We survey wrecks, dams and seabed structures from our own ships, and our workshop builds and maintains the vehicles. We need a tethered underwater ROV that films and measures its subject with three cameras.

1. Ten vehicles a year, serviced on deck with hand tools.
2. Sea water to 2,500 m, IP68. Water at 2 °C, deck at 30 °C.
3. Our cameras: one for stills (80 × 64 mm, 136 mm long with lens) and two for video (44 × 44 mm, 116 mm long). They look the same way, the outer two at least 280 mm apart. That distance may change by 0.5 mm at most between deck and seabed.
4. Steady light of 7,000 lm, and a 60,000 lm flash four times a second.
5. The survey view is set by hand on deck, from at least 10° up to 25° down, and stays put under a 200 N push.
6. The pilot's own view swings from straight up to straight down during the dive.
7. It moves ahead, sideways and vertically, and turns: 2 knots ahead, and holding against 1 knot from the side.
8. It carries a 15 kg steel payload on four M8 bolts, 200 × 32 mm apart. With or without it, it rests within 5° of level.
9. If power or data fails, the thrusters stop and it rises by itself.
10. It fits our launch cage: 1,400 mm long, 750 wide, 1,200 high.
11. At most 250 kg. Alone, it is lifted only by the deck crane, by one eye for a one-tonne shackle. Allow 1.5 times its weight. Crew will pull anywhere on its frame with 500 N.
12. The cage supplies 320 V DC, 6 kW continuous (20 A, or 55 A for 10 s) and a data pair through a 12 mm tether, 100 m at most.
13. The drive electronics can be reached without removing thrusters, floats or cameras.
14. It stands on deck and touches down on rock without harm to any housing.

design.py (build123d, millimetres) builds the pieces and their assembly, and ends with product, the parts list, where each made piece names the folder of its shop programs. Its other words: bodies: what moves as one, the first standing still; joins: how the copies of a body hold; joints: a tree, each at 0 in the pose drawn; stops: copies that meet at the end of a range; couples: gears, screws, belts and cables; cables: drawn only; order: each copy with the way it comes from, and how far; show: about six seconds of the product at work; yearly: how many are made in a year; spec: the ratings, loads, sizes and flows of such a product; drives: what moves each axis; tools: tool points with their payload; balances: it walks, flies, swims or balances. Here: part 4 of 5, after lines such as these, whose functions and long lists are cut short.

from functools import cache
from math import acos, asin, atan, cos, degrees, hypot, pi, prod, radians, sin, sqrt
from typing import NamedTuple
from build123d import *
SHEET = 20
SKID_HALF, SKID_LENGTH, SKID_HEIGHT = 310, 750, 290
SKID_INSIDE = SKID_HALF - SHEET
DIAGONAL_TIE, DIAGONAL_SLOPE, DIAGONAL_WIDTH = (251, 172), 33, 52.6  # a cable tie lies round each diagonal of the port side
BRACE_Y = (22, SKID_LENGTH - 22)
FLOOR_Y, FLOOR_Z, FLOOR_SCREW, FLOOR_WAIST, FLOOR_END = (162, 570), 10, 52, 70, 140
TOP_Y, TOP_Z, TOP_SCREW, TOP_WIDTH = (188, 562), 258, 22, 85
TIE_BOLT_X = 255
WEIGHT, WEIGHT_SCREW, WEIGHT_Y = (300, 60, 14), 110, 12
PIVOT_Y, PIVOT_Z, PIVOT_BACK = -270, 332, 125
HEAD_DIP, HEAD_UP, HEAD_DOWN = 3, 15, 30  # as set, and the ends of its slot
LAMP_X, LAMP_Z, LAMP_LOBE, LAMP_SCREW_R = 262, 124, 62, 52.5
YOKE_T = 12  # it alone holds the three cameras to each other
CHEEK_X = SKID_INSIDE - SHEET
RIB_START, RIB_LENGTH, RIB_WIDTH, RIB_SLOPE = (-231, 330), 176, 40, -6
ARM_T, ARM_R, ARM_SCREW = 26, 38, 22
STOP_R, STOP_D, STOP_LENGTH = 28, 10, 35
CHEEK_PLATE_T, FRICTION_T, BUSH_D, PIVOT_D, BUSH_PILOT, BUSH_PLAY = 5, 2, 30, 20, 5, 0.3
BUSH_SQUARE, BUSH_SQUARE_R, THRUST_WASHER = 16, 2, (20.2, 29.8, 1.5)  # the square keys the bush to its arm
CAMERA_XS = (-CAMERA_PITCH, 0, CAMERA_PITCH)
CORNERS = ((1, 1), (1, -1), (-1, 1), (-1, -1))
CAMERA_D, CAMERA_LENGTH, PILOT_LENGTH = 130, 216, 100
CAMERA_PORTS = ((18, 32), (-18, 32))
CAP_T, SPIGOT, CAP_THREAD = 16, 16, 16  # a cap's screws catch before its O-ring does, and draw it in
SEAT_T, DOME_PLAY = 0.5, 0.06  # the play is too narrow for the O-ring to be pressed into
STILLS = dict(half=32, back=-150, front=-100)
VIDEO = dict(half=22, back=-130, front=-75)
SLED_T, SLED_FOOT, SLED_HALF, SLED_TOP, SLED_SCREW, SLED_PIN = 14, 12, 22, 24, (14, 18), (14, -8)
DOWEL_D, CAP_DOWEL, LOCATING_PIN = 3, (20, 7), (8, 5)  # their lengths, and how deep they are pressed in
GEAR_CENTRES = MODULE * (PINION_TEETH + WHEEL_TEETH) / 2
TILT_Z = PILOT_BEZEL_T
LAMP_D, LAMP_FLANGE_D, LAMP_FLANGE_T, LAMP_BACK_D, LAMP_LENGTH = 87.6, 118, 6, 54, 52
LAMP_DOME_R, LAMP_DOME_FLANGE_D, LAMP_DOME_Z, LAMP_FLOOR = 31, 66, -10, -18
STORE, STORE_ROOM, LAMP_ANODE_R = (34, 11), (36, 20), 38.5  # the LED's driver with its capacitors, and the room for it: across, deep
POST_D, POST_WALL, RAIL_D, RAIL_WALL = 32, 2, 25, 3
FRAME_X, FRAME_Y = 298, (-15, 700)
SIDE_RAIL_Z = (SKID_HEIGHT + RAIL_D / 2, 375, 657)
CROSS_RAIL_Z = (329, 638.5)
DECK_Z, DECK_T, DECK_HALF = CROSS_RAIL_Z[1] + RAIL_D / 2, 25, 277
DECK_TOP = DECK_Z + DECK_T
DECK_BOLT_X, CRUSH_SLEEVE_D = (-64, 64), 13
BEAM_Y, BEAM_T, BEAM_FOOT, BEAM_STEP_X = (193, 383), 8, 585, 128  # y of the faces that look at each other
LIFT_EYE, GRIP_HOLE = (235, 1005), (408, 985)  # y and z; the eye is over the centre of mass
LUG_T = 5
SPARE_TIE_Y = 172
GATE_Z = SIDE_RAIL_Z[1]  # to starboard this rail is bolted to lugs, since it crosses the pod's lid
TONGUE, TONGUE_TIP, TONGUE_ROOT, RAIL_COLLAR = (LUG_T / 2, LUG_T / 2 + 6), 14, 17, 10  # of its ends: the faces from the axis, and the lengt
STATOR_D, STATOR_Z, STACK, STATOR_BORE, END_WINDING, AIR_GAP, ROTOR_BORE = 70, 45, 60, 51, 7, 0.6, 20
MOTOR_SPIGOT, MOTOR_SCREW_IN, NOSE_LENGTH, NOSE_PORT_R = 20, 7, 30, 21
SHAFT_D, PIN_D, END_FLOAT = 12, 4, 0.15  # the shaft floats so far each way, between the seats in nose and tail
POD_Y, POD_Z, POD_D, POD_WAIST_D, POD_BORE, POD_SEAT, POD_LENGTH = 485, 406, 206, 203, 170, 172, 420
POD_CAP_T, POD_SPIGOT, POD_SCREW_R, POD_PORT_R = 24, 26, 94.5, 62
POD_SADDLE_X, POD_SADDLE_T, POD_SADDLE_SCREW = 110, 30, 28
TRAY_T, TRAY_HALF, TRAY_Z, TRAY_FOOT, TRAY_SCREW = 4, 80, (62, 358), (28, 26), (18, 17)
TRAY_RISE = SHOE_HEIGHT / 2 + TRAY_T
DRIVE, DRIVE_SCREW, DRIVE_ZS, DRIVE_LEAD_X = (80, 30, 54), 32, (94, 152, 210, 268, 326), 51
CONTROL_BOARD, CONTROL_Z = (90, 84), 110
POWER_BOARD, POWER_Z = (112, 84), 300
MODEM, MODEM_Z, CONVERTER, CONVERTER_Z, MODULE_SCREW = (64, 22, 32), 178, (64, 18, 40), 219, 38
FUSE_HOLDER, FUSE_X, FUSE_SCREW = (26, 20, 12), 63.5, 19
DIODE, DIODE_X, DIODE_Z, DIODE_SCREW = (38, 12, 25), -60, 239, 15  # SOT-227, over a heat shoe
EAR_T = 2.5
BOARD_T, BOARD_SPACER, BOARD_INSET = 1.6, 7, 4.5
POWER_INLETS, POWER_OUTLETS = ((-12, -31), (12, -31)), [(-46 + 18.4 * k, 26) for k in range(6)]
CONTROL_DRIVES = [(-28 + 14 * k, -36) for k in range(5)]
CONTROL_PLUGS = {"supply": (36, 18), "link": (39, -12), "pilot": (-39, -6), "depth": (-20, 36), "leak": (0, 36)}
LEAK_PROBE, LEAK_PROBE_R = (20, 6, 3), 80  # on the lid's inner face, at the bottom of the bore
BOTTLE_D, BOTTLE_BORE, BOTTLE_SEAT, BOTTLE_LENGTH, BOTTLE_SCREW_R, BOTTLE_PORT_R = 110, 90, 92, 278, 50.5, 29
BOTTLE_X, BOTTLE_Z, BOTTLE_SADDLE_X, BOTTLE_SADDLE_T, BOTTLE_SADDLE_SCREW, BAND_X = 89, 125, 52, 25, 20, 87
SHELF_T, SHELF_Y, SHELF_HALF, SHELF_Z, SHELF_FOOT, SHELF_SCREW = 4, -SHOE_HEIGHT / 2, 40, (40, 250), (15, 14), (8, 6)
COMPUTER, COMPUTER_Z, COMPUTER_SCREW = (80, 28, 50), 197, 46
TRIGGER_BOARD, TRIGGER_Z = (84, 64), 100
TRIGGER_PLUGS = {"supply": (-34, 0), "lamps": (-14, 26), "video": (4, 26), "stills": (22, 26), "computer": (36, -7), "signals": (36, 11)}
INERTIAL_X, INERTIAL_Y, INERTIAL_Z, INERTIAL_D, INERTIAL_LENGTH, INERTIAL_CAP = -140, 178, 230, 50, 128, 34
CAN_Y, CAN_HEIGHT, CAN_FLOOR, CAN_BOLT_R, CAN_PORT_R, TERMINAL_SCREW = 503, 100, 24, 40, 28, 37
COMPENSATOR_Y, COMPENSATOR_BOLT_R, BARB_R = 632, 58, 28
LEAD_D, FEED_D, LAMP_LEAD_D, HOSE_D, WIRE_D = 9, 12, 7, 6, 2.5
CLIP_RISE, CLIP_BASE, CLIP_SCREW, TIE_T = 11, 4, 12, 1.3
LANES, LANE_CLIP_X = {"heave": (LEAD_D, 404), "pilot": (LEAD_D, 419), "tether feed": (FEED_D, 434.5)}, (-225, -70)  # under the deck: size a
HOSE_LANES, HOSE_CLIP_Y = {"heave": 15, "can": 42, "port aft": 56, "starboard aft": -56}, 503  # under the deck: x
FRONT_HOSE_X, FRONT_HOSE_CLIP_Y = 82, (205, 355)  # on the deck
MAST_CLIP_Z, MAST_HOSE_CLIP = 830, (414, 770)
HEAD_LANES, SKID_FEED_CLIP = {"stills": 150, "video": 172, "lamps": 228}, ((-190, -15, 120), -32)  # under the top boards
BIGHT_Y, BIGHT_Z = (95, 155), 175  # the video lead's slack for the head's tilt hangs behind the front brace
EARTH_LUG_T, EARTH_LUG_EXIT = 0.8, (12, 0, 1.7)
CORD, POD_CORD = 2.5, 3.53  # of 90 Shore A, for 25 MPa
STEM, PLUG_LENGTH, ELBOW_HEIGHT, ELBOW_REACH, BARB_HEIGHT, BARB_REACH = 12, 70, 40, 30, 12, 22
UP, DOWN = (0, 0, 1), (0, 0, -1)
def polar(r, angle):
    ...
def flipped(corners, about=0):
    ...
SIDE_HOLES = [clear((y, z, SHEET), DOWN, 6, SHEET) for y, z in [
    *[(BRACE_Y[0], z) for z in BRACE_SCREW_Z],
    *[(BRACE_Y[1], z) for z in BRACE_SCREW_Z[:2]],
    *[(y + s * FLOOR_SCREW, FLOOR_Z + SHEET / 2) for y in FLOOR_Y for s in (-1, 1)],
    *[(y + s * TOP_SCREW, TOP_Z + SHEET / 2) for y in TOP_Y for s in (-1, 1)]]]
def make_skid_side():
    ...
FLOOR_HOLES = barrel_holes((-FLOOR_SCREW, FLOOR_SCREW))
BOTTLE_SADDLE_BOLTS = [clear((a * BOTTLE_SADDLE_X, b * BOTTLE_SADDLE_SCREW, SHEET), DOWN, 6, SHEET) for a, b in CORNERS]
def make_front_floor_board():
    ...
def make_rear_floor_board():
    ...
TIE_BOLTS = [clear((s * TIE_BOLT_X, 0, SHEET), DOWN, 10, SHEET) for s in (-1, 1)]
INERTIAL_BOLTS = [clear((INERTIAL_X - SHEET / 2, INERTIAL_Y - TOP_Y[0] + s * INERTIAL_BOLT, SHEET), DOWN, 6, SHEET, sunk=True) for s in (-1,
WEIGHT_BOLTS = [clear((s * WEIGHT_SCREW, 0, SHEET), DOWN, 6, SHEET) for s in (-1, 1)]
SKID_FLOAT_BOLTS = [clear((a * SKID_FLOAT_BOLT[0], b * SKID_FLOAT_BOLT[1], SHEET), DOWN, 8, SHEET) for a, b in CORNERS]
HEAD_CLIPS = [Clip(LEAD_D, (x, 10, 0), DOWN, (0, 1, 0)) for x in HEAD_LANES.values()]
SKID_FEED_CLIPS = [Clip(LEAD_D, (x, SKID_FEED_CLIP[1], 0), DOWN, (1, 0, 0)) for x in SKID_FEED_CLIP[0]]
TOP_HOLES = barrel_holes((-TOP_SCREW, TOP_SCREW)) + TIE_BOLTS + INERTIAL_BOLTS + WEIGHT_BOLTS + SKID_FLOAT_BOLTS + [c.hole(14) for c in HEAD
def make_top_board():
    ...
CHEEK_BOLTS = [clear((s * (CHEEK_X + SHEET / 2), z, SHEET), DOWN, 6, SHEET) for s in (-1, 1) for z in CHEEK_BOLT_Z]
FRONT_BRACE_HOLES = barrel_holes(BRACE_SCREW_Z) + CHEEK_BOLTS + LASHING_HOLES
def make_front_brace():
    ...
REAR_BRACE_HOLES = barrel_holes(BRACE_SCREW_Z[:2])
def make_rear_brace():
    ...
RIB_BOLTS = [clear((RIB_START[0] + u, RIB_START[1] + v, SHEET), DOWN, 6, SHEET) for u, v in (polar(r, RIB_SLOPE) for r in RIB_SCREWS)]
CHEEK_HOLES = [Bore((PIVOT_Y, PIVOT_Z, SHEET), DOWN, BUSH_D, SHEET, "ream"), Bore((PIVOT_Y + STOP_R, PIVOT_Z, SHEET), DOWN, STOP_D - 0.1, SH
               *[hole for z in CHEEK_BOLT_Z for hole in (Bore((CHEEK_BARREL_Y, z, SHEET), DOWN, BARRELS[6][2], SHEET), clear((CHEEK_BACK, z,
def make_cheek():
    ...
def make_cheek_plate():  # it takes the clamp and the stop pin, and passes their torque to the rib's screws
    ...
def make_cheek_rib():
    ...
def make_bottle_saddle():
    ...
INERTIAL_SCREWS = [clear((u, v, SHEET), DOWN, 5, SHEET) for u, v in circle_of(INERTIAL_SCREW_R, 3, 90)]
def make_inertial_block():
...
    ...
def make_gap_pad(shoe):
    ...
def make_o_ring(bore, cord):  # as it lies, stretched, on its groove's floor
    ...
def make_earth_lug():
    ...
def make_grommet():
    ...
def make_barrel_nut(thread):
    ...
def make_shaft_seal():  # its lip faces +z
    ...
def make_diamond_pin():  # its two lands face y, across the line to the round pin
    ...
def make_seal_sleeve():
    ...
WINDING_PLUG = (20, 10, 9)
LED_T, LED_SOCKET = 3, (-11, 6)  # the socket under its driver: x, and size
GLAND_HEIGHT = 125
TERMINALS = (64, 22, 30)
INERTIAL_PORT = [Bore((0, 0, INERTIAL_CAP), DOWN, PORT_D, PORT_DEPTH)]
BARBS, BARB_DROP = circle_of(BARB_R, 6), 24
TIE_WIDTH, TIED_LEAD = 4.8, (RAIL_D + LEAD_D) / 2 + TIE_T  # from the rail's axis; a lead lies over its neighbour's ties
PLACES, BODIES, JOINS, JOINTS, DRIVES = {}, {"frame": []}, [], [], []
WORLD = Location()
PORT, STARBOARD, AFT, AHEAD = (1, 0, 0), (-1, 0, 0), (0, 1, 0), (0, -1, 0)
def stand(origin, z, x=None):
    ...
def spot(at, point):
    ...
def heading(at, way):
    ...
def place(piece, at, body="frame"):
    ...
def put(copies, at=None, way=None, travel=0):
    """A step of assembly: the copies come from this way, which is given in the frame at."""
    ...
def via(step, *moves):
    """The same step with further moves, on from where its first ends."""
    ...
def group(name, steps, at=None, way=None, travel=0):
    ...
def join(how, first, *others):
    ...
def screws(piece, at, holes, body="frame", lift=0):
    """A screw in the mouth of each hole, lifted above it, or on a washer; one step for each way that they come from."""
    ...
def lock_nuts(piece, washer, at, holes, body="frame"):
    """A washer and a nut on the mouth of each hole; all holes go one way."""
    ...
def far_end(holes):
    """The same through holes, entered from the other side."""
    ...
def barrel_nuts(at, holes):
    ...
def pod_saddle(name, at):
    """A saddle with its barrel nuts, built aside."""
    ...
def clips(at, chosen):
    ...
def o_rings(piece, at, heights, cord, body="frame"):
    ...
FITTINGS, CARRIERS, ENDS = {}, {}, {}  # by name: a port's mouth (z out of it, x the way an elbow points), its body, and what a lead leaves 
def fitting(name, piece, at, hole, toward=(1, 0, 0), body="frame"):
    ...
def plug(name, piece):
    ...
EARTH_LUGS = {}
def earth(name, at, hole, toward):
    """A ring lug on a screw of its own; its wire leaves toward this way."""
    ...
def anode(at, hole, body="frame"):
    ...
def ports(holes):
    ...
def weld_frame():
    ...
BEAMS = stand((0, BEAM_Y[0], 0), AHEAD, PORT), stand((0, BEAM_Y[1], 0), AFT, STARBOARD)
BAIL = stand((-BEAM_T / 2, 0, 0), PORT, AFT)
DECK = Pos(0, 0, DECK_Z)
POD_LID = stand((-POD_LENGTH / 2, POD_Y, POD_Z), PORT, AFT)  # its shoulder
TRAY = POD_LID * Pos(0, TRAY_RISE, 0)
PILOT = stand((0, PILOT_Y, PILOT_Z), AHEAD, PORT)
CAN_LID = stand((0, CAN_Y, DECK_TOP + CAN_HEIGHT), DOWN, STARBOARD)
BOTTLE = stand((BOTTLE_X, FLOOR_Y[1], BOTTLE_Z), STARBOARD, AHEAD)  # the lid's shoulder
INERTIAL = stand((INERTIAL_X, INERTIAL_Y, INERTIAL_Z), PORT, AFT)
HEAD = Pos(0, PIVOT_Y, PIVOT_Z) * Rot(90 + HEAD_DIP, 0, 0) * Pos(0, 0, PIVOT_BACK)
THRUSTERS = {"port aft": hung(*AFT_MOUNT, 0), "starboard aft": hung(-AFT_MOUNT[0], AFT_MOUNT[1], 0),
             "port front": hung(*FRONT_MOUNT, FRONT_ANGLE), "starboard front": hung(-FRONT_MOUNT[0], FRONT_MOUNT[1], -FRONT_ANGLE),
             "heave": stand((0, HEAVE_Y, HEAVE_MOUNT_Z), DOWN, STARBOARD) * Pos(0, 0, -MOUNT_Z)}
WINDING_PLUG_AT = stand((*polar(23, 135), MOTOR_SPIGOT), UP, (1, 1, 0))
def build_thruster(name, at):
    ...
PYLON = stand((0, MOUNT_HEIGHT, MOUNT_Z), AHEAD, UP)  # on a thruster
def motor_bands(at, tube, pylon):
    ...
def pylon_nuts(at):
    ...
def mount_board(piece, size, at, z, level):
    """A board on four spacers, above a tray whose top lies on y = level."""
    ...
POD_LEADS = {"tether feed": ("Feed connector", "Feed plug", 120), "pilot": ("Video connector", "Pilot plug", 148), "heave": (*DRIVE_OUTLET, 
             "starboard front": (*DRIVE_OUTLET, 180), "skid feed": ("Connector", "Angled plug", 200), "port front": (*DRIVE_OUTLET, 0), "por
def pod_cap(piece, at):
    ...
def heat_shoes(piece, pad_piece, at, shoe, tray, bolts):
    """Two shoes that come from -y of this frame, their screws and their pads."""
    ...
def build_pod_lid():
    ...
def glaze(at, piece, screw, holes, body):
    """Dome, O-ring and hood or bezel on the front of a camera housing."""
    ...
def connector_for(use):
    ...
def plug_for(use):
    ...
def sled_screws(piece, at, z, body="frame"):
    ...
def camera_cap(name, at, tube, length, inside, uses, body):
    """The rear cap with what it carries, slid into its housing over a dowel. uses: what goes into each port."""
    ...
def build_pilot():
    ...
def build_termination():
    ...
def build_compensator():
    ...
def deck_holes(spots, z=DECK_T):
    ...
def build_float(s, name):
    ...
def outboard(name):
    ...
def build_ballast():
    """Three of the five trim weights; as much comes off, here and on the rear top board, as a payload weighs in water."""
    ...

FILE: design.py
def build_vehicle():
    level = {name: at for name, at in THRUSTERS.items() if name != "heave"}
    pod_mounts = {f"{side} pod saddle": POD_LID * Pos(0, 0, POD_LENGTH / 2 + s * POD_SADDLE_X) for s, side in ((-1, "starboard"), (1, "port"))}
    steps = [*weld_frame(), *[step for at in BEAMS for step in anode(at, BEAM_ANODE)], put(place("Deck", DECK), WORLD, UP, 420), *screws("Deck bolt", DECK, deck_holes(DECK_BOLTS)),
             *[via(put([place(piece, DECK * stand((x, y, -RAIL_D - z), DOWN)) for x in DECK_BOLT_X], WORLD, DOWN, 20), (0, out, 0))
               for piece, z in (("Washer M8", 0), ("Deck nut", WASHERS["Washer M8"][2])) for y, out in zip(FRAME_Y, (-40, 40))],
             *clips(DECK, DECK_CLIPS), *clips(BAIL, BAIL_CLIPS)]
    pylons = {name: place("Thruster pylon", at * PYLON) for name, at in THRUSTERS.items()}
    steps += [via(put(pylons[name], WORLD, DOWN, 30), outboard(name)) for name in level]
    steps += [*screws("Pylon screw", DECK, deck_holes(FRONT_BOLTS + AFT_BOLTS, DECK_T - SADDLE_COUNTERBORE)),
              *[via(step, (0, 0, -50), outboard(name)) for name, at in level.items() for step in pylon_nuts(at)],
              *[step for name, at in pod_mounts.items() for step in pod_saddle(name, at * Pos(0, 0, -POD_SADDLE_T / 2))]]
    at = THRUSTERS["heave"]
    tube, own = build_thruster("heave", at)
    own += [put(pylons["heave"], at, AFT, 60), motor_bands(at, tube, pylons["heave"])]
    steps += [*screws("Saddle screw", DECK, deck_holes(POD_BOLTS, DECK_T - SADDLE_COUNTERBORE)),
              *group("heave thruster", own, WORLD, DOWN, 670), *screws("Mast screw", BEAMS[1], far_end(HEAVE_BOLTS)), *pylon_nuts(at), plug("heave", "Motor plug"),
              *group("pilot camera", build_pilot(), WORLD, UP, 330), *screws("Float bolt", DECK, deck_holes(HOLDER_BOLTS, 0)),
              *group("termination", build_termination(), WORLD, UP, 400), *group("compensator", build_compensator(), WORLD, UP, 420),
              *screws("Deck screw", DECK, deck_holes(CAN_BOLTS + COMPENSATOR_BOLTS, 0)),
              *build_float(1, "port"), *build_float(-1, "starboard"), *screws("Float bolt", DECK, deck_holes(CORE_BOLTS, 0))]
    for name, at in level.items():
        tube, own = build_thruster(name, at)
        steps += [{"group": f"{name} thruster", "steps": own}, {"put": [f"@{name} thruster"], "path": [[0, 0, -50], [0, 20 if "front" in name else 10, 0], list(outboard(name))]}, motor_bands(at, tube, pylons[name])]
    tube, end = place("Pod tube", POD_LID), POD_LID * Pos(0, 0, POD_LENGTH) * Rot(0, 180, 0)
    straps = [place("Pod strap", at) for at in pod_mounts.values()]
    for strap in straps:
        join("clamp", strap, tube)
    pod = [put(tube), *group("pod end", [*pod_cap("Pod end", end), fitting("pod vent", "Vent plug", end, POD_VENT)], end, DOWN, 40), *screws("Pod screw", end, POD_CAP_BOLTS)]
    return [*steps, *[plug(name, "Motor plug") for name in level], {"group": "pod", "steps": pod}, {"put": ["@pod"], "path": [[0, 0, -55], [0, -20, 0], [0, 0, -250]]},
            put(straps, POD_LID, AHEAD, POD_D / 2 + 20), *[step for at in pod_mounts.values() for step in screws("Strap screw", at, STRAP_HOLES)], *build_ballast()]


def close_pod():
    """The lid goes in from starboard with the tray, and comes out for service the same way: the gate rail comes off, and tube, skid and head stay on."""
    at = Pos(-FRAME_X, sum(FRAME_Y) / 2, GATE_Z) * Rot(0, 0, 90)
    seats = [stand((-FRAME_X, sum(FRAME_Y) / 2 + s * GATE_LENGTH / 2, GATE_Z), (0, -s, 0), STARBOARD) for s in (-1, 1)]
    gate, ends = place("Gate rail", at), [place("Rail end", seat) for seat in seats]
    join("weld", gate, *ends)
    return [*group("pod lid", build_pod_lid(), POD_LID, DOWN, 380), *screws("Pod screw", POD_LID, POD_CAP_BOLTS), *[plug(f"pod {name}", piece) for name, (_, piece, _) in POD_LEADS.items()],
            *group("gate", [put(gate), *[put(end, seat, DOWN, 15) for end, seat in zip(ends, seats)]], WORLD, STARBOARD, 40),
            *screws("Gate bolt", WORLD, [((-FRAME_X - TONGUE[1], y, GATE_Z), PORT) for y in GATE_BOLT_Y]),
            *[via(step, (0, 0, 45), (-150, 0, 0)) for step in lock_nuts("Gate nut", "Washer M10", WORLD, [((LUG_T / 2 - FRAME_X, y, GATE_Z), STARBOARD) for y in GATE_BOLT_Y])]]


BOTTLE_LEADS = ("test", "video", "stills", "feed", "inertial", "lamps")


def build_bottle():
    end = BOTTLE * Pos(0, 0, BOTTLE_LENGTH) * Rot(0, 180, 0)
    tube = place("Bottle tube", BOTTLE)
    lid = [put(place("Bottle lid", BOTTLE)), *o_rings("Bottle O-ring", BOTTLE, [CAP_GROOVE], CORD),
           *[fitting(f"bottle {name}", connector_for(name), BOTTLE, hole) for name, hole in zip(BOTTLE_LEADS, ports(BOTTLE_LID_HOLES))],
           put(place("Bottle shelf", BOTTLE), BOTTLE, UP, 30), *screws("Sled screw", BOTTLE, SHELF_FOOT_HOLES),
           *heat_shoes("Bottle shoe", "Bottle gap pad", BOTTLE * Rot(0, 0, 180), BOTTLE_SHOE, BOTTLE, BOTTLE_SHOE_BOLTS),
           put(place("Computer", BOTTLE * stand((0, SHELF_Y, COMPUTER_Z), AFT, UP)), BOTTLE, AFT, 60), *screws("Module screw", BOTTLE, SHELF_HOLES[-2:], lift=EAR_T),
           *earth("bottle", BOTTLE, SHELF_EARTH, DOWN),
           *mount_board("Trigger board", TRIGGER_BOARD, BOTTLE, TRIGGER_Z, SHELF_Y)]
    far = [put(place("Bottle end", end)), *o_rings("Bottle O-ring", end, [CAP_GROOVE], CORD), fitting("bottle vent", "Vent plug", end, BOTTLE_END_HOLES[-1]), *anode(end, anode_hole(CAP_T))]
    return tube, [put(tube), *group("bottle lid", lid, BOTTLE, DOWN, 270), *group("bottle end", far, end, DOWN, 30),
                  *screws("Cap screw", BOTTLE, BOTTLE_CAP_BOLTS), *screws("Cap screw", end, BOTTLE_CAP_BOLTS), *[plug(f"bottle {name}", plug_for(name)) for name in BOTTLE_LEADS]]


FRONT_BRACE = stand((0, BRACE_Y[0] + SHEET / 2, 0), AHEAD, PORT)


def build_skid():
    floors, tops = [Pos(0, y, FLOOR_Z) for y in FLOOR_Y], [Pos(0, y, TOP_Z) for y in TOP_Y]
    rear_brace = stand((0, BRACE_Y[1] + SHEET / 2, 0), AHEAD, PORT)
    tube, bottle = build_bottle()
    rear_board = place("Rear floor board", floors[1])
    bands = [place("Band clamp", stand((s * BAND_X, FLOOR_Y[1], BOTTLE_Z), PORT, AFT)) for s in (-1, 1)]
    for band in bands:
        join("clamp", band, tube, rear_board)
    cradle = [put(rear_board), barrel_nuts(floors[1], FLOOR_HOLES),
              put([place("Bottle saddle", stand((s * BOTTLE_SADDLE_X - BOTTLE_SADDLE_T / 2, FLOOR_Y[1], BOTTLE_Z), PORT, AFT)) for s in (-1, 1)], WORLD, UP, 20),
              *screws("Block screw", floors[1], far_end(BOTTLE_SADDLE_BOLTS)), *group("bottle", bottle, WORLD, UP, 60), {"put": bands, "in_place": "opened"}]
    block, cap_at = INERTIAL * Pos(0, 0, -SHEET), INERTIAL * Pos(0, 0, INERTIAL_LENGTH)
    sensor = [put(place("Inertial block", block)), put([place("Inertial unit", INERTIAL), place("Inertial cap", cap_at)], INERTIAL, UP, 20),
              *screws("Inertial screw", block, far_end(INERTIAL_SCREWS)), fitting("inertial", "Connector", cap_at, INERTIAL_PORT[0]), plug("inertial", "Straight plug")]
    front_top = [put(place("Top board", tops[0])), barrel_nuts(tops[0], TOP_HOLES), *group("inertial unit", sensor, WORLD, DOWN, 20), *screws("Hanger screw", tops[0], INERTIAL_BOLTS),
                 put(place("Skid float", tops[0] * Pos(0, 0, SHEET)), WORLD, UP, 20), *screws("Float bolt", tops[0], far_end(SKID_FLOAT_BOLTS)),
                 *clips(tops[0], HEAD_CLIPS)]
    rear_top = [put(place("Top board", tops[1])), barrel_nuts(tops[1], TOP_HOLES), *[put(place("Trim weight", tops[1] * Pos(0, 0, SHEET + k * WEIGHT[2])), WORLD, UP, 20) for k in range(2)],
                *screws("Weight screw", tops[1], far_end(WEIGHT_BOLTS)), *clips(tops[1], SKID_FEED_CLIPS),
                put([place("Weight nut", tops[1] * Pos(*h.at) * Pos(0, 0, 2 * WEIGHT[2])) for h in WEIGHT_BOLTS], WORLD, UP, 20)]
    members = {"front floor": [put(place("Front floor board", floors[0])), barrel_nuts(floors[0], FLOOR_HOLES)], "rear floor": cradle, "front top": front_top, "rear top": rear_top,
               "front brace": [put(place("Front brace", FRONT_BRACE)), barrel_nuts(FRONT_BRACE, FRONT_BRACE_HOLES)],
               "rear brace": [put(place("Rear brace", rear_brace)), barrel_nuts(rear_brace, REAR_BRACE_HOLES)]}
    sides = {s: stand((s * (SKID_HALF - SHEET / 2) - SHEET / 2, 0, 0), PORT, AFT) for s in (-1, 1)}
    skid = [put(place("Skid side", sides[-1])), *[step for name, steps in members.items() for step in group(name, steps, WORLD, PORT, 600)],
            *screws("Skid screw", sides[-1], far_end(SIDE_HOLES)), put(place("Skid side", sides[1]), WORLD, PORT, 30), *screws("Skid screw", sides[1], SIDE_HOLES),
            put([place("Tie sleeve", at * Pos(*h.at)) for at in tops for h in TIE_BOLTS], WORLD, UP, 50)]
    steps = group("skid", skid, WORLD, DOWN, 200)
    washer = WASHERS["Washer M10"][2]
    for y, inward in zip(TOP_Y, (150, -150)):
        ties, out = [(s * TIE_BOLT_X, y) for s in (-1, 1)], ((0, inward, 0), (0, 0, -300))
        steps += [via(put([place("Washer M10", Pos(*p, TOP_Z - washer)) for p in ties], WORLD, DOWN, 15), *out), via(*screws("Tie bolt", WORLD, [((*p, TOP_Z - washer), UP) for p in ties]), *out),
                  *[via(put(place(piece, Pos(x, y, SIDE_RAIL_Z[0] + LUG_T / 2 + z)), WORLD, UP, 25), (0, 40, 0), (x / 2, 0, 0)) for piece, z in (("Washer M10", 0), ("Tie nut", washer)) for x, _ in ties]]
    return steps


LAMPS = {(a, b): HEAD * Pos(a * LAMP_X, b * LAMP_Z, 0) * Rot(0, 0, 90 - 90 * a) for a, b in CORNERS}
CAMERAS = {"starboard": (HEAD * Pos(CAMERA_XS[0], 0, 0), VIDEO, ("starboard link", "starboard vent")), "middle": (HEAD, STILLS, ("stills", "stills vent")),
           "port": (HEAD * Pos(CAMERA_XS[2], 0, 0), VIDEO, ("video", "port link"))}


def build_lamp(corner, at):
    engine = place("LED engine", at * Pos(0, 0, LAMP_FLOOR), "head"), place("LED emitter", at * Pos(0, 0, LAMP_FLOOR + LED_T), "head")
    join("glue", *engine)  # the emitter comes soldered to its board
    return group(f"lamp {corner}", [
        put(place("Lamp body", at, "head")), fitting(f"lamp {corner}", "Connector", at, LAMP_HOLES[-1], body="head"), *anode(at, LAMP_ANODE, "head"),
        put(engine, at, UP, 30), *screws("Engine screw", at, LAMP_HOLES[-3:-1], "head", LED_T),
        put(place("Lamp dome seat", at * Pos(0, 0, LAMP_DOME_Z - SEAT_T), "head"), at, UP, 20), put(place("Lamp dome", at * Pos(0, 0, LAMP_DOME_Z), "head"), at, UP, 20),
        *o_rings("Lamp O-ring", at, [LAMP_DOME_Z + 2.6], CORD, "head"), put(place("Lamp bezel", at, "head"), at, UP, 40),
        *screws("Bezel screw", at, LAMP_BEZEL_HOLES, "head")], at, DOWN, 60)


def build_cheek(s):
    at = stand((s * (CHEEK_X + SHEET / 2) - SHEET / 2, 0, 0), PORT, AFT)
    cheek, pin = place("Cheek", at), place("Stop pin", stand((s * SKID_INSIDE, PIVOT_Y + STOP_R, PIVOT_Z), (-s, 0, 0)))
    plate = place("Cheek plate", stand((s * (CHEEK_X - CHEEK_PLATE_T / 2) - CHEEK_PLATE_T / 2, 0, 0), PORT, AFT))
    join("press", pin, cheek, plate)
    rib = place("Cheek rib", stand((s * SKID_INSIDE, *RIB_START), (s, 0, 0), (0, *polar(1, RIB_SLOPE))))
    bush = stand((s * (SKID_INSIDE + BUSH_PLAY), PIVOT_Y, PIVOT_Z), (s, 0, 0), heading(HEAD, UP))
    disc = place("Friction disc", stand((s * (CHEEK_X - CHEEK_PLATE_T), PIVOT_Y, PIVOT_Z), (-s, 0, 0), AFT))
    own = [put(cheek), put(plate, bush, DOWN, 15), put(pin, bush, DOWN, 40), put(disc, bush, DOWN, 15), barrel_nuts(at, CHEEK_HOLES), put(rib, bush, UP, 20),
           *screws("Rib screw", at * Pos(0, 0, -s * CHEEK_PLATE_T), far_end(RIB_BOLTS) if s > 0 else RIB_BOLTS)]
    *_, nested, high = DISC_SPRING
    return [*group(f"cheek {s}", own, bush, UP, 90), put(place("Thrust washer", bush * Pos(0, 0, -SHEET - BUSH_PLAY)), bush, UP, 50), put(place("Pivot bush", bush, "head"), bush, UP, 50),
            *[put(place("Disc spring", bush * Pos(0, 0, BUSH_FLANGE + z), "head"), bush, UP, 20) for z in (0, nested)],
            *screws("Pivot screw", bush, [((0, 0, BUSH_FLANGE), DOWN)], "head", nested + high)]

def build_head():
    yoke = HEAD * Pos(0, 0, -SHEET - YOKE_T)
    arms = [place("Trunnion arm", HEAD * stand((s * ARM_X - ARM_T / 2, 0, -PIVOT_BACK), PORT, DOWN), "head") for s in (-1, 1)]
    steps = [put(place("Head plate", HEAD, "head")),
             *group("yoke", [put(place("Head yoke", yoke, "head")), put(arms, HEAD, DOWN, 20), *screws("Arm screw", yoke, YOKE_HOLES[-4:], "head")], HEAD, DOWN, 20),
             put([place(piece, HEAD * Pos(*p, -SHEET), "head") for piece, (_, spots) in YOKE_SCREWS.items() for p in spots], HEAD, UP, 40),
             *[step for corner, at in LAMPS.items() for step in build_lamp(corner, at)],
             *screws("Lamp screw", HEAD, [((*p, -PLATE_COUNTERBORE), DOWN) for spots in LAMP_SCREWS.values() for p in spots], "head")]
    for x, (name, (at, camera, uses)) in zip(CAMERA_XS, CAMERAS.items()):
        kind = "Stills" if camera is STILLS else "Video"
        block = place("Middle head float" if name == "middle" else "Outer head float", at * Pos(0, 0, -SHEET - YOKE_T - HEAD_FLOAT_LENGTH) * Rot(0, 0, 180 * (name == "starboard")), "head")
        tube = place("Camera housing", at, "head")
        unit = [put(place(f"{kind} sled", at, "head"), at, UP, 30), *sled_screws("Flange screw", at, SLED_BACK + SLED_FOOT, "head"),
                put(place(f"{kind} camera", at, "head"), at, AFT, 60), *screws("Flange screw", at, [(p, AFT) for p in camera_screws(camera)], "head")]
        steps += [put(tube, at, UP, CAMERA_LENGTH + 60), *screws("Collar screw", yoke, COLLAR_HOLES[x], "head"), put(block, at, DOWN, CAMERA_LENGTH + 60),
                  *camera_cap(name, at, tube, CAMERA_LENGTH, unit, uses, "head"), *glaze(at, "Hood", "Hood screw", HOOD_HOLES, "head")]
    steps += [plug(name, plug_for(name)) for name in ("starboard link", "stills", "video", "port link", *[f"lamp {corner}" for corner in CORNERS])]
    JOINTS.append({"name": "head tilt", "type": "hinge", "on": "frame", "moves": "head", "at": [0, PIVOT_Y, PIVOT_Z], "axis": PORT,
                   "range": [-HEAD_UP - HEAD_DIP, HEAD_DOWN - HEAD_DIP], "holds_by": ["Friction disc-1", arms[0]]})
    return [*group("head", [*steps, *build_cheek(-1), *build_cheek(1)], WORLD, AHEAD, 120),
            *[via(step, (-s * 100, 0, 0), (0, 0, -300)) for s in (-1, 1) for step in screws("Cheek screw", FRONT_BRACE, far_end([h for h in CHEEK_BOLTS if s * h.at[0] > 0]))]]


def along_side_rail(s, toward, ys):
    """The middle side rail, and where ties on it hold a lead on this side of it."""
    return "Side rail-4" if s > 0 else "Gate rail-1", [stand((s * FRAME_X, y, SIDE_RAIL_Z[1]), AFT, Vector(toward).cross(Vector(AFT))) for y in ys]


def along_rear_rail(toward, xs):
    return "Cross rail-2", [stand((x, FRAME_Y[1], CROSS_RAIL_Z[0]), PORT, Vector(toward).cross(Vector(PORT))) for x in xs]


TIED = {"starboard front": [along_side_rail(-1, PORT, (130, 225, 320))], "port front": [along_side_rail(1, STARBOARD, (60, 200, 365, 556)), along_rear_rail(AHEAD, (190, 4, -182))],
        "port aft": [along_side_rail(1, UP, (564,)), along_rear_rail(UP, (182, -4, -190))]}


def tie_rails():
    ties = [place("Cable tie", stand((FRAME_X, SPARE_TIE_Y, SIDE_RAIL_Z[2]), AFT, DOWN))]
    join("tie", ties[0], "Side rail-5")
    for tube, seats in [run for runs in TIED.values() for run in runs]:
        for at in seats:
            ties.append(place("Lead tie", at))
            join("tie", ties[-1], tube)
    for s, (y, z) in ((1, DIAGONAL_TIE), (-1, *flipped([DIAGONAL_TIE], SKID_LENGTH / 2))):
        ties.append(place("Skid tie", stand((SKID_HALF - SHEET / 2, y, z), (0, *polar(1, s * DIAGONAL_SLOPE)), PORT)))
        join("tie", ties[-1], "Skid side-2")
    return {"put": ties, "in_place": "tied"}


ORDER = [*build_vehicle(), *build_skid(), *build_head(), *close_pod(), tie_rails()]

# ---------------------------------------------------------------- cables

STRAIGHT_EXIT, ANGLED_EXIT = ((0, 0, PLUG_LENGTH), UP), ((ELBOW_REACH, 0, ELBOW_HEIGHT), PORT)
EXITS = {"Straight plug": STRAIGHT_EXIT, "Video plug": STRAIGHT_EXIT, "Oil elbow": ((BARB_REACH, 0, BARB_HEIGHT), PORT)}


def cable(d, corners, on_head=(), finish="black rubber", body="frame", other="head"):
    """A cable through corners, each rounded as widely as its neighbours let it; on_head numbers the corners that move with the other body."""
    points = [Vector(p) for p in corners]
    ways = [(b - a).normalized() for a, b in zip(points, points[1:])]
    runs = [(b - a).length for a, b in zip(points, points[1:])]
    turns = [0, *[(a - b).length / (a + b).length for a, b in zip(ways, ways[1:])], 0]  # tangent of half of each turn
    room = [run / max(a + b, 1e-6) for run, a, b in zip(runs, turns, turns[1:])]
    stations = [(0, points[0], ways[0])]
    for k in range(1, len(ways)):
        reach = turns[k] * min(room[k - 1], room[k], 30 * d)
        stations += [(k, points[k] - ways[k - 1] * reach, ways[k - 1]), (k, points[k] + ways[k] * reach, ways[k])]
    stations.append((len(ways), points[-1], ways[-1]))
    kept = [s for s, after in zip(stations, stations[1:]) if (s[1] - after[1]).length > d / 2] + stations[-1:]
    kept[0] = stations[0]
    moving = [k % len(points) for k in on_head]
    return {"d": d, "finish": finish, "through": [[other if k in moving else body, [round(v, 2) for v in p], [round(v, 3) for v in way]] for k, p, way in kept]}


def sleeved(first, last, lead):
    """A lead, and the heat-shrink sleeve that lies on it between two of its stations."""
    return [lead, {"d": lead["d"] + 1.5, "finish": "#d9c41c plastic", "through": lead["through"][first:last + 1]}]


def leaves(name, straight):
    """The end of a plug or elbow, and a corner so far out of it."""
    point, way = EXITS.get(ENDS[name], ANGLED_EXIT)
    return [spot(FITTINGS[name], point), spot(FITTINGS[name], Vector(point) + Vector(way) * straight)]


def enters(name, straight):
    return leaves(name, straight)[::-1]


def wire(at, corners, d=WIRE_D, finish="red plastic", body="frame"):
    return cable(d, [spot(at, p) for p in corners], finish=finish, body=body)


def earth_wire(name, at, corners):
    lug = [spot(EARTH_LUGS[name], Vector(EARTH_LUG_EXIT) + Vector(out, 0, 0)) for out in (0, 8)]
    return cable(2, [*lug, *[spot(at, p) for p in corners]], finish="green and yellow plastic")


def barb(k, drop):
    x, y = BARBS[k]
    return [(x, COMPENSATOR_Y + y, DECK_TOP - BARB_DROP - drop), (x, COMPENSATOR_Y + y, DECK_TOP - BARB_DROP)]


def coil(x, y, z, r, turns, pitch):
    """Spare length, coiled about y; it comes in along its top."""
    return [(x + a * r, y + pitch * k / 4, z + b * r) for k, (a, b) in enumerate([(-1, 1), (-1, -1), (1, -1), (1, 1)] * turns)]


def sided(s, corners):
    return [(s * x, y, z) for x, y, z in corners]


def tied(name, run=0):
    return [spot(at, (0, TIED_LEAD, 0)) for at in TIED[name][run][1]]


UNDER_DECK, UNDER_TOP = DECK_Z - CLIP_RISE, TOP_Z - CLIP_RISE
TERMINAL_TOP = CAN_HEIGHT - CAN_FLOOR - TERMINALS[1]  # below the can's rim


def by_lane(name, straight, x):
    """From the pod's lid up to the deck, through its clips, and up through the deck at x."""
    y = LANES[name][1]
    return [*leaves(f"pod {name}", straight), (-279, y, 560), (-279, y, UNDER_DECK), *[(v, y, UNDER_DECK) for v in LANE_CLIP_X], (x, y, UNDER_DECK), (x, y, DECK_TOP + 8)]


def by_hose_lane(name, k):
    """From one of the compensator's outlets, ahead through a clip under the deck."""
    x = HOSE_LANES[name]
    return [*barb(k, 27)[::-1], (x, HOSE_CLIP_Y + 55, UNDER_DECK - 12), (x, HOSE_CLIP_Y + 25, UNDER_DECK), (x, HOSE_CLIP_Y, UNDER_DECK)]


def vehicle_leads():
    x, y, z = spot(CAN_LID, (*CAN_PORTS["tether"], TERMINAL_TOP))
    mast_x, (hose_y, hose_z) = BEAM_T / 2 + CLIP_RISE, MAST_HOSE_CLIP
    up_mast = lambda name, top: [*by_lane(name, 22, -mast_x), *[(-mast_x, LANES[name][1], v) for v in (MAST_CLIP_Z, top)]]
    leads = [cable(FEED_D, [(x, y, z), spot(FITTINGS["can tether"], (0, 0, GLAND_HEIGHT)), (x, y, 1010), (-245, 370, 1265), (-380, 355, 1515), (-495, 340, 1700)]),  # the tether
             cable(3, [(12, *GRIP_HOLE), (-25, *GRIP_HOLE), (-75, 447, 1105)], finish="stainless steel"),  # its wire grip
             cable(FEED_D, [*by_lane("tether feed", 25, -20), *enters("can feed", 61)]),
             cable(LEAD_D, [*up_mast("heave", 920), (-mast_x, LANES["heave"][1], 960), *enters("heave", 35)]),
             cable(LEAD_D, [*up_mast("pilot", 895), (-70, LANES["pilot"][1], 895), (-70, 240, 895), *enters("pilot", 30)]),
             cable(LAMP_LEAD_D, [*leaves("can level", 32), (60, 520, 901), *enters("level", 40)]),
             cable(LEAD_D, [*leaves("pod skid feed", 30), (-272, 440, UNDER_TOP), *[(v, TOP_Y[1] + SKID_FEED_CLIP[1], UNDER_TOP) for v in (-240, *SKID_FEED_CLIP[0], 200)], (215, 625, 235), *enters("bottle feed", 85)]),
             cable(LEAD_D, [*leaves("starboard aft", 104), *enters("pod starboard aft", 15)]),
             cable(LEAD_D, [*leaves("starboard front", 50), (-215, 5, 440), (-280, 85, 375), *tied("starboard front"), (-280, 355, 375), *enters("pod starboard front", 20)]),
             cable(LEAD_D, [*leaves("port front", 50), (215, 5, 440), (280, 15, 375), *tied("port front"), (280, 600, 375), (274, 682, 329), *tied("port front", 1), (-274, 682, 329), *enters("pod port front", 50)]),
             cable(LEAD_D, [*leaves("port aft", 25), (298, 350, 490), (298, 450, 393), *tied("port aft"), (298, 605, 393), (262, 660, 385), (240, 700, 347), *tied("port aft", 1), (-255, 700, 347), *enters("pod port aft", 60)]),
             cable(HOSE_D, [*by_hose_lane("can", 5), (HOSE_LANES["can"], 458, UNDER_DECK), (HOSE_LANES["can"], 433, UNDER_DECK), *enters("can oil", 37)], finish="clear"),
             cable(HOSE_D, [*by_hose_lane("heave", 4), (mast_x, 455, UNDER_DECK), *[(mast_x, hose_y, v) for v in (UNDER_DECK, hose_z, 932)], (55, 400, 932), *enters("heave oil", 33)], finish="clear")]
    for s, side in ((1, "port"), (-1, "starboard")):
        on_deck = [(FRONT_HOSE_X, y, DECK_TOP + CLIP_RISE) for y in (CAN_Y - 45, CAN_Y - 75, *reversed(FRONT_HOSE_CLIP_Y), 155)]
        leads += [cable(HOSE_D, [*by_hose_lane(f"{side} aft", 0 if s > 0 else 3), *sided(s, [(56, 478, UNDER_DECK), (70, 400, 560)]), *enters(f"{side} aft oil", 70)], finish="clear"),
                  cable(HOSE_D, [*barb(1 if s > 0 else 2, 40)[::-1], *sided(s, [(FRONT_HOSE_X, 645, 612), (FRONT_HOSE_X, CAN_Y + 65, 625), *on_deck, (32, 155, DECK_TOP + CLIP_RISE), (32, 155, 600), (32, 110, 490)]),
                                 *enters(f"{side} front oil", 28)], finish="clear")]
    return leads


def by_head_lane(name):
    return [(HEAD_LANES[name], TOP_Y[0] + v, UNDER_TOP) for v in (-20, 10, 50)]


SPLICE = [(205, 95, 205), (222, 145, 235)]  # where the four lamp leads are moulded into one


def skid_leads():
    from_starboard = [(130, 60, 190), (193, 62, 190), SPLICE[0]]
    bight = [(HEAD_LANES["video"], BIGHT_Y[k], z) for k, z in ((0, 235), (0, BIGHT_Z), (1, BIGHT_Z), (1, UNDER_TOP))]
    return [*sleeved(3, 5, cable(FEED_D, [*leaves("starboard link", 40), (-136, -58, 215), (-108, -60, 140), (-50, -60, 78), (45, -60, 90), (108, -60, 160), (118, -58, 260), *enters("port link", 40)], (0, 1, -2, -1))),
            cable(LEAD_D, [*leaves("stills", 42), (20, -55, 262), (113, -50, 232), (150, 22, 238), *by_head_lane("stills"), (150, 330, 262), (125, 395, 278), *coil(21, 395, 236, 42, 3, 14)[:-1],
                           (130, 450, 190), (236, 520, 185), *enters("bottle stills", 72)], (0, 1)),
            cable(LEAD_D, [*leaves("video", 42), (178, -55, 235), *bight, *by_head_lane("video")[1:], (232, 380, 170), *enters("bottle video", 55)], (0, 1)),
            cable(LAMP_LEAD_D, [*leaves("lamp (1, 1)", 45), (245, -120, 450), (222, -60, 330), (215, -60, 215), (205, 40, 200), SPLICE[0]], (0, 1)),
            cable(LAMP_LEAD_D, [*leaves("lamp (1, -1)", 30), (110, -130, 165), (205, -20, 188), (205, 50, 190), SPLICE[0]], (0, 1, 2)),
            cable(LAMP_LEAD_D, [*leaves("lamp (-1, 1)", 45), (-245, -120, 450), (-215, -60, 330), (-205, -60, 225), (-200, 70, 225), (-100, 80, 215), *from_starboard], (0, 1)),
            *sleeved(5, 7, cable(LAMP_LEAD_D, [*leaves("lamp (-1, -1)", 30), (-170, -70, 205), (-175, 70, 215), (-190, 80, 140), (-95, 80, 45), (-20, 80, 105), (-20, 95, 180), *from_starboard], (0, 1))),
            cable(18, SPLICE),
            cable(LEAD_D, [SPLICE[1], *by_head_lane("lamps"), (245, 380, 140), (225, 470, 100), *enters("bottle lamps", 50)]),
            cable(LAMP_LEAD_D, [*leaves("inertial", 45), (137, 140, 165), *coil(75, 140, 131, 34, 2, 12)[:-1], (150, 175, 97), (255, 480, 75), *enters("bottle inertial", 75)], finish="blue plastic"),
            cable(LEAD_D, [*leaves("bottle test", 85), (272, 598, 188), (335, 630, 170), (340, 645, 40), (304, 650, -40), (200, 650, -185)])]  # the head's own link to the surface


def pod_wires():
    top, under = BOARD_SPACER + BOARD_T, -TRAY_T - DRIVE[1]
    stems = {name: (x, y - TRAY_RISE) for name, (x, y) in POD_PORTS.items()}
    by_lid = lambda name, z: [(*stems[name], z), (*stems[name], POD_SPIGOT), (*stems[name], STEM - POD_CAP_T)]
    pad = lambda z, p, h: [(p[1], top, z + p[0]), (p[1], h, z + p[0])]
    control = lambda name, h: pad(CONTROL_Z, CONTROL_PLUGS[name], h)
    modem = lambda x, h: [(x, h, MODEM_Z), (x, MODEM[1], MODEM_Z)]
    converter = lambda x, h: [(x, h, CONVERTER_Z), (x, CONVERTER[1], CONVERTER_Z)]
    phases = lambda k, x, y: [(x, under, DRIVE_ZS[k]), (x, y, DRIVE_ZS[k])]
    fuse = lambda z, h: [(FUSE_X - 2, h, CONVERTER_Z + z), (FUSE_X - 2, FUSE_HOLDER[1], CONVERTER_Z + z)]
    diode = lambda s, h: [(DIODE_X + 7, h, DIODE_Z + s * 8), (DIODE_X + 7, DIODE[1], DIODE_Z + s * 8)]
    probe = [(0, -LEAK_PROBE_R - TRAY_RISE, z) for z in (38, POD_SPIGOT + LEAK_PROBE[2])]
    main = [[*diode(-1, 44)[::-1], (12, 56, 130), *by_lid("tether feed", 80)], [*diode(1, 28)[::-1], *pad(POWER_Z, POWER_INLETS[0], 28)[::-1]],
            [*pad(POWER_Z, POWER_INLETS[1], 52), (20, 54, 130), *by_lid("tether feed", 80)]]
    power = [[*pad(POWER_Z, POWER_OUTLETS[5], 48), *converter(16, 48)], [*converter(28, 32)[::-1], *fuse(8, 32)], [*fuse(-8, 32)[::-1], (60, 26, 100), (44, 16, 52), (40, -55, 56), *by_lid("skid feed", 56)],
             [*converter(4, 36)[::-1], *control("supply", 36)[::-1]], [*converter(-24, 38)[::-1], *modem(-24, 38)]]
    signal = [[*control("link", 36), *modem(-12, 36)], [*modem(10, 44)[::-1], (22, 44, 90), *by_lid("tether feed", 46)], [*modem(26, 40)[::-1], (42, 26, 90), (36, 14, 56), (33, -52, 50), *by_lid("skid feed", 46)],
              [*control("pilot", 28), *by_lid("pilot", 50)], [*control("depth", 33), (-20, 33, 56), (-36, 12, 54), (-38, -25, 54), *by_lid("depth", 42)],
              [*control("leak", 20), (60, 16, CONTROL_Z), (70, 10, 50), (70, -38, 38), (52, -72, 38), *probe]]
    for k, z in enumerate(DRIVE_ZS):
        to_drive = lambda s, h: [(s * DRIVE_LEAD_X, h, z), (s * DRIVE_LEAD_X, -18, z), (s * DRIVE[0] / 2, -18, z)]
        power.append([*pad(POWER_Z, POWER_OUTLETS[k], 28 + 3 * k), *to_drive(1, 28 + 3 * k)])
        signal.append([*pad(CONTROL_Z, CONTROL_DRIVES[k], 26 + 3 * k), *to_drive(-1, 26 + 3 * k)])
    motors = [[*phases(0, -20, -52), (-44, -48, 46), (-46, 10, 46), *by_lid("heave", 46)]]
    for k, (s, side) in enumerate(((1, "port"), (-1, "starboard"))):
        motors += [[*phases(1 + k, s * 30, -50), (s * 54, -44, 90), (s * 56, -40, 52), *by_lid(f"{side} aft", 50)], [*phases(3 + k, s * 20, -58), *by_lid(f"{side} front", 90)]]
    earths = [earth_wire("pod", TRAY, [(52, 22, 46), *by_lid("tether feed", 42)]), earth_wire("pod lid", TRAY, [(36, -20, 36), (38, 15, 40), *by_lid("tether feed", 40)])]
    return [*earths, *[wire(TRAY, c, 4, f"{colour} plastic") for c, colour in zip(main, ("red", "red", "black"))], *[wire(TRAY, c) for c in power],
            *[wire(TRAY, c, 2, "blue plastic") for c in signal], *[wire(TRAY, c, 4, "black plastic") for c in motors]]


def bottle_wires():
    top, near = SHELF_Y + BOARD_SPACER + BOARD_T, STEM - CAP_T
    ports_at = dict(zip(BOTTLE_LEADS, BOTTLE_PORTS))
    stem = lambda name, z: [(*ports_at[name], near), (*ports_at[name], SPIGOT), (*ports_at[name], z)]
    pad = lambda name, h: [(TRIGGER_PLUGS[name][1], h, TRIGGER_Z + TRIGGER_PLUGS[name][0]), (TRIGGER_PLUGS[name][1], top, TRIGGER_Z + TRIGGER_PLUGS[name][0])]
    computer = lambda x, h: [(x, h, COMPUTER_Z - 25), (x, SHELF_Y + COMPUTER[1], COMPUTER_Z - 25)]
    runs = [[*stem("feed", 30), *pad("supply", 18)], [*stem("lamps", 24), (28, -14, 31), (28, 14, 33), *pad("lamps", 14)], [*stem("video", 40), *pad("video", 20)],
            [*stem("stills", 60), *pad("stills", 25)], [*pad("computer", 30)[::-1], *computer(0, 30)], [*pad("signals", 26)[::-1], *computer(14, 26)], [*stem("test", 22), (22, 28, 70), *computer(18, 30)],
            [*stem("inertial", 24), (-28, -14, 31), (-28, 18, 36), *computer(-18, 28)], [*stem("feed", 22), (-12, 33, 90), *computer(-9, 33)],
            [*stem("video", 30), (9, 35, 90), *computer(9, 35)], [*stem("stills", 30), (4, 38, 90), *computer(4, 38)]]
    return [earth_wire("bottle", BOTTLE, stem("feed", 23)[::-1])] + [wire(BOTTLE, c, 2, "red plastic" if k < 2 else "blue plastic") for k, c in enumerate(runs)]


def housing_wires():
    from_port = lambda v, z: [(NOSE_PORT_R, v, STEM - NOSE_LENGTH), (NOSE_PORT_R, v, MOTOR_SPIGOT), (NOSE_PORT_R, v, z)]
    plug_end = lambda s: [spot(WINDING_PLUG_AT, (s * (WINDING_PLUG[0] / 2 + out), 0, WINDING_PLUG[2] / 2)) for out in (0, 6)]
    tails = [*plug_end(-1), *[(*polar(30, t), 26) for t in (210, 255, 305)], (*polar(30, 305), STATOR_Z - END_WINDING)]  # long enough to be plugged with the nose held out
    wires = [wire(at, c, 3) for at in THRUSTERS.values() for c in ([*from_port(1.5, 31), (17, 22, 30), *plug_end(1)[::-1]], tails)]
    wires += [earth_wire(name, at, [(0, -22, 32), *from_port(-2, 32)[::-1]]) for name, at in THRUSTERS.items()]
    to_block = lambda name, x: [(*CAN_PORTS[name], STEM - CAP_T), (*CAN_PORTS[name], SPIGOT + 8), (x, 8, TERMINAL_TOP - 12), (x, 8, TERMINAL_TOP)]
    wires += [wire(CAN_LID, to_block("feed", 14), 5), wire(CAN_LID, to_block("level", -14), 2, "blue plastic"),
              earth_wire("can", CAN_LID, [(-22, -24, 38), (0, -6, 38), (0, -6, TERMINAL_TOP)]), earth_wire("can lid", CAN_LID, [(22, -6, 40), (22, -6, TERMINAL_TOP)])]
    (x, size), z = LED_SOCKET, LAMP_FLOOR - STORE[1] - LED_SOCKET[1] / 2
    wires += [wire(at, [(0, 0, STEM - LAMP_LENGTH), (0, 0, z), (14, 0, z), (10, 13, z), (x, 13, z), (x, size / 2, z)], 2, body="head") for at in LAMPS.values()]
    for at, camera, uses in CAMERAS.values():
        wires += [wire(at, [(*p, STEM - CAP_T - CAMERA_LENGTH), (*p, SLED_BACK + SLED_FOOT + 8), (p[0] / 2, 16, camera["back"] - 10), (p[0] / 2, 16, camera["back"])], 4, "blue plastic", "head")
                  for use, p in zip(uses, CAMERA_PORTS) if "vent" not in use]
    stem = [(*CAMERA_PORTS[1], STEM - CAP_T - PILOT_LENGTH), (*CAMERA_PORTS[1], -70)]
    motor, lens = TILT_Z - GEAR_CENTRES, TILT_Z + 12
    return [*wires, *[wire(PILOT, [*stem, (x, 25, motor), (x, 6, motor)], 2, finish) for x, finish in ((6, "red plastic"), (3, "black plastic"))],
            cable(1.5, [spot(PILOT, p) for p in (*stem, (-30, 22, -25), (-34, 8, lens), (-22, 0, lens), (-13, 0, lens))], (-2, -1), "blue plastic", other="pilot camera")]


CABLES = [*vehicle_leads(), *skid_leads(), *pod_wires(), *bottle_wires(), *housing_wires()]


if __name__ == "__main__":
    assembly = Compound(children=[
        *[at * make_skid_side() for at in PLACES["Skid side"]],  # Skid side
        *[at * make_front_floor_board() for at in PLACES["Front floor board"]],  # Front floor board
        *[at * make_rear_floor_board() for at in PLACES["Rear floor board"]],  # Rear floor board
        *[at * make_top_board() for at in PLACES["Top board"]],  # Top board
        *[at * make_front_brace() for at in PLACES["Front brace"]],  # Front brace
        *[at * make_rear_brace() for at in PLACES["Rear brace"]],  # Rear brace
        *[at * make_cheek() for at in PLACES["Cheek"]],  # Cheek
        *[at * make_cheek_rib() for at in PLACES["Cheek rib"]],  # Cheek rib
        *[at * make_bottle_saddle() for at in PLACES["Bottle saddle"]],  # Bottle saddle
        *[at * make_inertial_block() for at in PLACES["Inertial block"]],  # Inertial block
        *[at * make_head_plate() for at in PLACES["Head plate"]],  # Head plate
        *[at * make_deck() for at in PLACES["Deck"]],  # Deck
        *[at * make_thruster_pylon() for at in PLACES["Thruster pylon"]],  # Thruster pylon
        *[at * make_pod_saddle() for at in PLACES["Pod saddle"]],  # Pod saddle
        *[at * make_pilot_holder() for at in PLACES["Pilot holder"]],  # Pilot holder
        *[at * make_port_cover() for at in PLACES["Port cover"]],  # Port cover
        *[at * make_starboard_cover() for at in PLACES["Starboard cover"]],  # Starboard cover
        *[at * make_middle_head_float() for at in PLACES["Middle head float"]],  # Middle head float
        *[at * make_outer_head_float() for at in PLACES["Outer head float"]],  # Outer head float
        *[at * make_hood() for at in PLACES["Hood"]],  # Hood
        *[at * make_pilot_bezel() for at in PLACES["Pilot bezel"]],  # Pilot bezel
        *[at * make_lamp_bezel() for at in PLACES["Lamp bezel"]],  # Lamp bezel
        *[at * make_duct() for at in PLACES["Duct"]],  # Duct
        *[at * make_spinner() for at in PLACES["Spinner"]],  # Spinner
        *[at * make_tie_sleeve() for at in PLACES["Tie sleeve"]],  # Tie sleeve
        *[at * make_dome_seat() for at in PLACES["Dome seat"]],  # Dome seat
        *[at * make_lamp_dome_seat() for at in PLACES["Lamp dome seat"]],  # Lamp dome seat
        *[at * make_trunnion_arm() for at in PLACES["Trunnion arm"]],  # Trunnion arm
        *[at * make_camera_housing() for at in PLACES["Camera housing"]],  # Camera housing
        *[at * make_pilot_housing() for at in PLACES["Pilot housing"]],  # Pilot housing
        *[at * make_camera_cap() for at in PLACES["Camera cap"]],  # Camera cap
        *[at * make_lamp_body() for at in PLACES["Lamp body"]],  # Lamp body
        *[at * make_bottle_tube() for at in PLACES["Bottle tube"]],  # Bottle tube
        *[at * make_bottle_lid() for at in PLACES["Bottle lid"]],  # Bottle lid
        *[at * make_bottle_end() for at in PLACES["Bottle end"]],  # Bottle end
        *[at * make_termination_can() for at in PLACES["Termination can"]],  # Termination can
        *[at * make_termination_lid() for at in PLACES["Termination lid"]],  # Termination lid
        *[at * make_tilt_base() for at in PLACES["Tilt base"]],  # Tilt base
        *[at * make_tilt_fork() for at in PLACES["Tilt fork"]],  # Tilt fork
        *[at * make_pod_tube() for at in PLACES["Pod tube"]],  # Pod tube
        *[at * make_pod_lid() for at in PLACES["Pod lid"]],  # Pod lid
        *[at * make_pod_end() for at in PLACES["Pod end"]],  # Pod end
        *[at * make_heat_shoe() for at in PLACES["Heat shoe"]],  # Heat shoe
        *[at * make_bottle_shoe() for at in PLACES["Bottle shoe"]],  # Bottle shoe
        *[at * make_friction_disc() for at in PLACES["Friction disc"]],  # Friction disc
        *[at * make_motor_nose() for at in PLACES["Motor nose"]],  # Motor nose
        *[at * make_motor_tail() for at in PLACES["Motor tail"]],  # Motor tail
        *[at * make_head_yoke() for at in PLACES["Head yoke"]],  # Head yoke
        *[at * make_propeller() for at in PLACES["Propeller"]],  # Propeller
        *[at * make_stills_sled() for at in PLACES["Stills sled"]],  # Stills sled
        *[at * make_video_sled() for at in PLACES["Video sled"]],  # Video sled
        *[at * make_pod_tray() for at in PLACES["Pod tray"]],  # Pod tray
        *[at * make_bottle_shelf() for at in PLACES["Bottle shelf"]],  # Bottle shelf
        *[at * make_motor_tube() for at in PLACES["Motor tube"]],  # Motor tube
        *[at * make_post() for at in PLACES["Post"]],  # Post
        *[at * make_post_cap() for at in PLACES["Post cap"]],  # Post cap
        *[at * make_side_rail() for at in PLACES["Side rail"]],  # Side rail
        *[at * make_gate_rail() for at in PLACES["Gate rail"]],  # Gate rail
        *[at * make_rail_end() for at in PLACES["Rail end"]],  # Rail end
        *[at * make_cross_rail() for at in PLACES["Cross rail"]],  # Cross rail
        *[at * make_deck_rail() for at in PLACES["Deck rail"]],  # Deck rail
        *[at * make_crush_sleeve() for at in PLACES["Crush sleeve"]],  # Crush sleeve
        *[at * make_lift_beam() for at in PLACES["Lift beam"]],  # Lift beam
        *[at * make_lift_bail() for at in PLACES["Lift bail"]],  # Lift bail
        *[at * make_cheek_plate() for at in PLACES["Cheek plate"]],  # Cheek plate
        *[at * make_lug() for at in PLACES["Lug"]],  # Lug
        *[at * make_post_bracket() for at in PLACES["Post bracket"]],  # Post bracket
        *[at * make_pivot_bush() for at in PLACES["Pivot bush"]],  # Pivot bush
        *[at * make_motor_shaft() for at in PLACES["Motor shaft"]],  # Motor shaft
        *[at * make_pod_strap() for at in PLACES["Pod strap"]],  # Pod strap
        *[at * make_tilt_axle() for at in PLACES["Tilt axle"]],  # Tilt axle
        *[at * make_tilt_wheel() for at in PLACES["Tilt wheel"]],  # Tilt wheel
        *[at * make_tilt_pinion() for at in PLACES["Tilt pinion"]],  # Tilt pinion
        *[at * make_power_board() for at in PLACES["Power board"]],  # Power board
        *[at * make_control_board() for at in PLACES["Control board"]],  # Control board
        *[at * make_trigger_board() for at in PLACES["Trigger board"]],  # Trigger board
        *[at * make_barrel_nut(6) for at in PLACES["Barrel nut"]],  # Barrel nut
        *[at * make_barrel_nut(8) for at in PLACES["Saddle nut"]],  # Saddle nut
        *[at * make_lock_nut(8) for at in PLACES["Deck nut"]],  # Deck nut
        *[at * make_lock_nut(10) for at in PLACES["Tie nut"]],  # Tie nut
        *[at * make_lock_nut(10) for at in PLACES["Gate nut"]],  # Gate nut
        *[at * make_lock_nut(10) for at in PLACES["Propeller nut"]],  # Propeller nut
        *[at * make_lock_nut(8) for at in PLACES["Pylon nut"]],  # Pylon nut
        *[at * make_lock_nut(6) for at in PLACES["Weight nut"]],  # Weight nut
        *[at * make_ring(0, STOP_D, STOP_LENGTH) for at in PLACES["Stop pin"]],  # Stop pin
        *[at * make_ring(0, PIN_D, 20) for at in PLACES["Drive pin"]],  # Drive pin
        *[at * make_ring(0, DOWEL_D, CAP_DOWEL[0]) for at in PLACES["Cap dowel"]],  # Cap dowel
        *[at * make_ring(0, DOWEL_D, LOCATING_PIN[0]) for at in PLACES["Locating pin"]],  # Locating pin

        *[at * make_diamond_pin() for at in PLACES["Diamond pin"]],  # Diamond pin
        *[at * make_ring(0, DOWEL_D, LOCATING_PIN[0]) for at in PLACES["Tilt stop pin"]],  # Tilt stop pin
        *[at * make_disc_spring() for at in PLACES["Disc spring"]],  # Disc spring
        *[at * make_ring(*THRUST_WASHER) for at in PLACES["Thrust washer"]],  # Thrust washer
        *[at * make_ring(*WASHERS["Large washer"]) for at in PLACES["Large washer"]],  # Large washer
        *[at * make_ring(*WASHERS["Cover washer"]) for at in PLACES["Cover washer"]],  # Cover washer
        *[at * make_ring(*WASHERS["Toothed washer"]) for at in PLACES["Toothed washer"]],  # Toothed washer
        *[at * make_ring(*WASHERS["Cap washer"]) for at in PLACES["Cap washer"]],  # Cap washer
        *[at * make_motor_washer() for at in PLACES["Motor washer"]],  # Motor washer
        *[at * make_gap_pad(POD_SHOE) for at in PLACES["Gap pad"]],  # Gap pad
        *[at * make_gap_pad(BOTTLE_SHOE) for at in PLACES["Bottle gap pad"]],  # Bottle gap pad
        *[at * make_ring(*WASHERS["Washer M4"]) for at in PLACES["Washer M4"]],  # Washer M4
        *[at * make_ring(*WASHERS["Washer M5"]) for at in PLACES["Washer M5"]],  # Washer M5
        *[at * make_ring(*WASHERS["Washer M6"]) for at in PLACES["Washer M6"]],  # Washer M6
        *[at * make_ring(*WASHERS["Washer M8"]) for at in PLACES["Washer M8"]],  # Washer M8
        *[at * make_ring(*WASHERS["Washer M10"]) for at in PLACES["Washer M10"]],  # Washer M10
        *[at * make_earth_lug() for at in PLACES["Earth lug"]],  # Earth lug
        *[at * make_grommet() for at in PLACES["Grommet"]],  # Grommet
        *[at * make_ring(3.2, 6, BOARD_SPACER) for at in PLACES["Board spacer"]],  # Board spacer
        *[at * make_ring(17.2, 28, 8) for at in PLACES["Tail bearing outer ring"]],  # Tail bearing outer ring
        *[at * make_ring(12, 17.1, 8) for at in PLACES["Tail bearing inner ring"]],  # Tail bearing inner ring
        *[at * make_ring(15.9, 24, 6) for at in PLACES["Nose bearing outer ring"]],  # Nose bearing outer ring
        *[at * make_ring(12, 15.8, 6) for at in PLACES["Nose bearing inner ring"]],  # Nose bearing inner ring
        *[at * make_ring(7, 11, 5) for at in PLACES["Tilt bearing outer ring"]],  # Tilt bearing outer ring
        *[at * make_ring(5, 6.9, 5) for at in PLACES["Tilt bearing inner ring"]],  # Tilt bearing inner ring
        *[at * make_o_ring(66, CORD) for at in PLACES["Motor O-ring"]],  # Motor O-ring
        *[at * make_o_ring(104, CORD) for at in PLACES["Cap O-ring"]],  # Cap O-ring
        *[at * make_o_ring(123, CORD) for at in PLACES["Dome O-ring"]],  # Dome O-ring
        *[at * make_o_ring(65, CORD) for at in PLACES["Lamp O-ring"]],  # Lamp O-ring
        *[at * make_o_ring(88, CORD) for at in PLACES["Bottle O-ring"]],  # Bottle O-ring
        *[at * make_o_ring(166.3, POD_CORD) for at in PLACES["Pod O-ring"]],  # Pod O-ring
        *[at * make_shaft_seal() for at in PLACES["Shaft seal"]],  # Shaft seal
        *[at * make_seal_sleeve() for at in PLACES["Seal sleeve"]],  # Seal sleeve
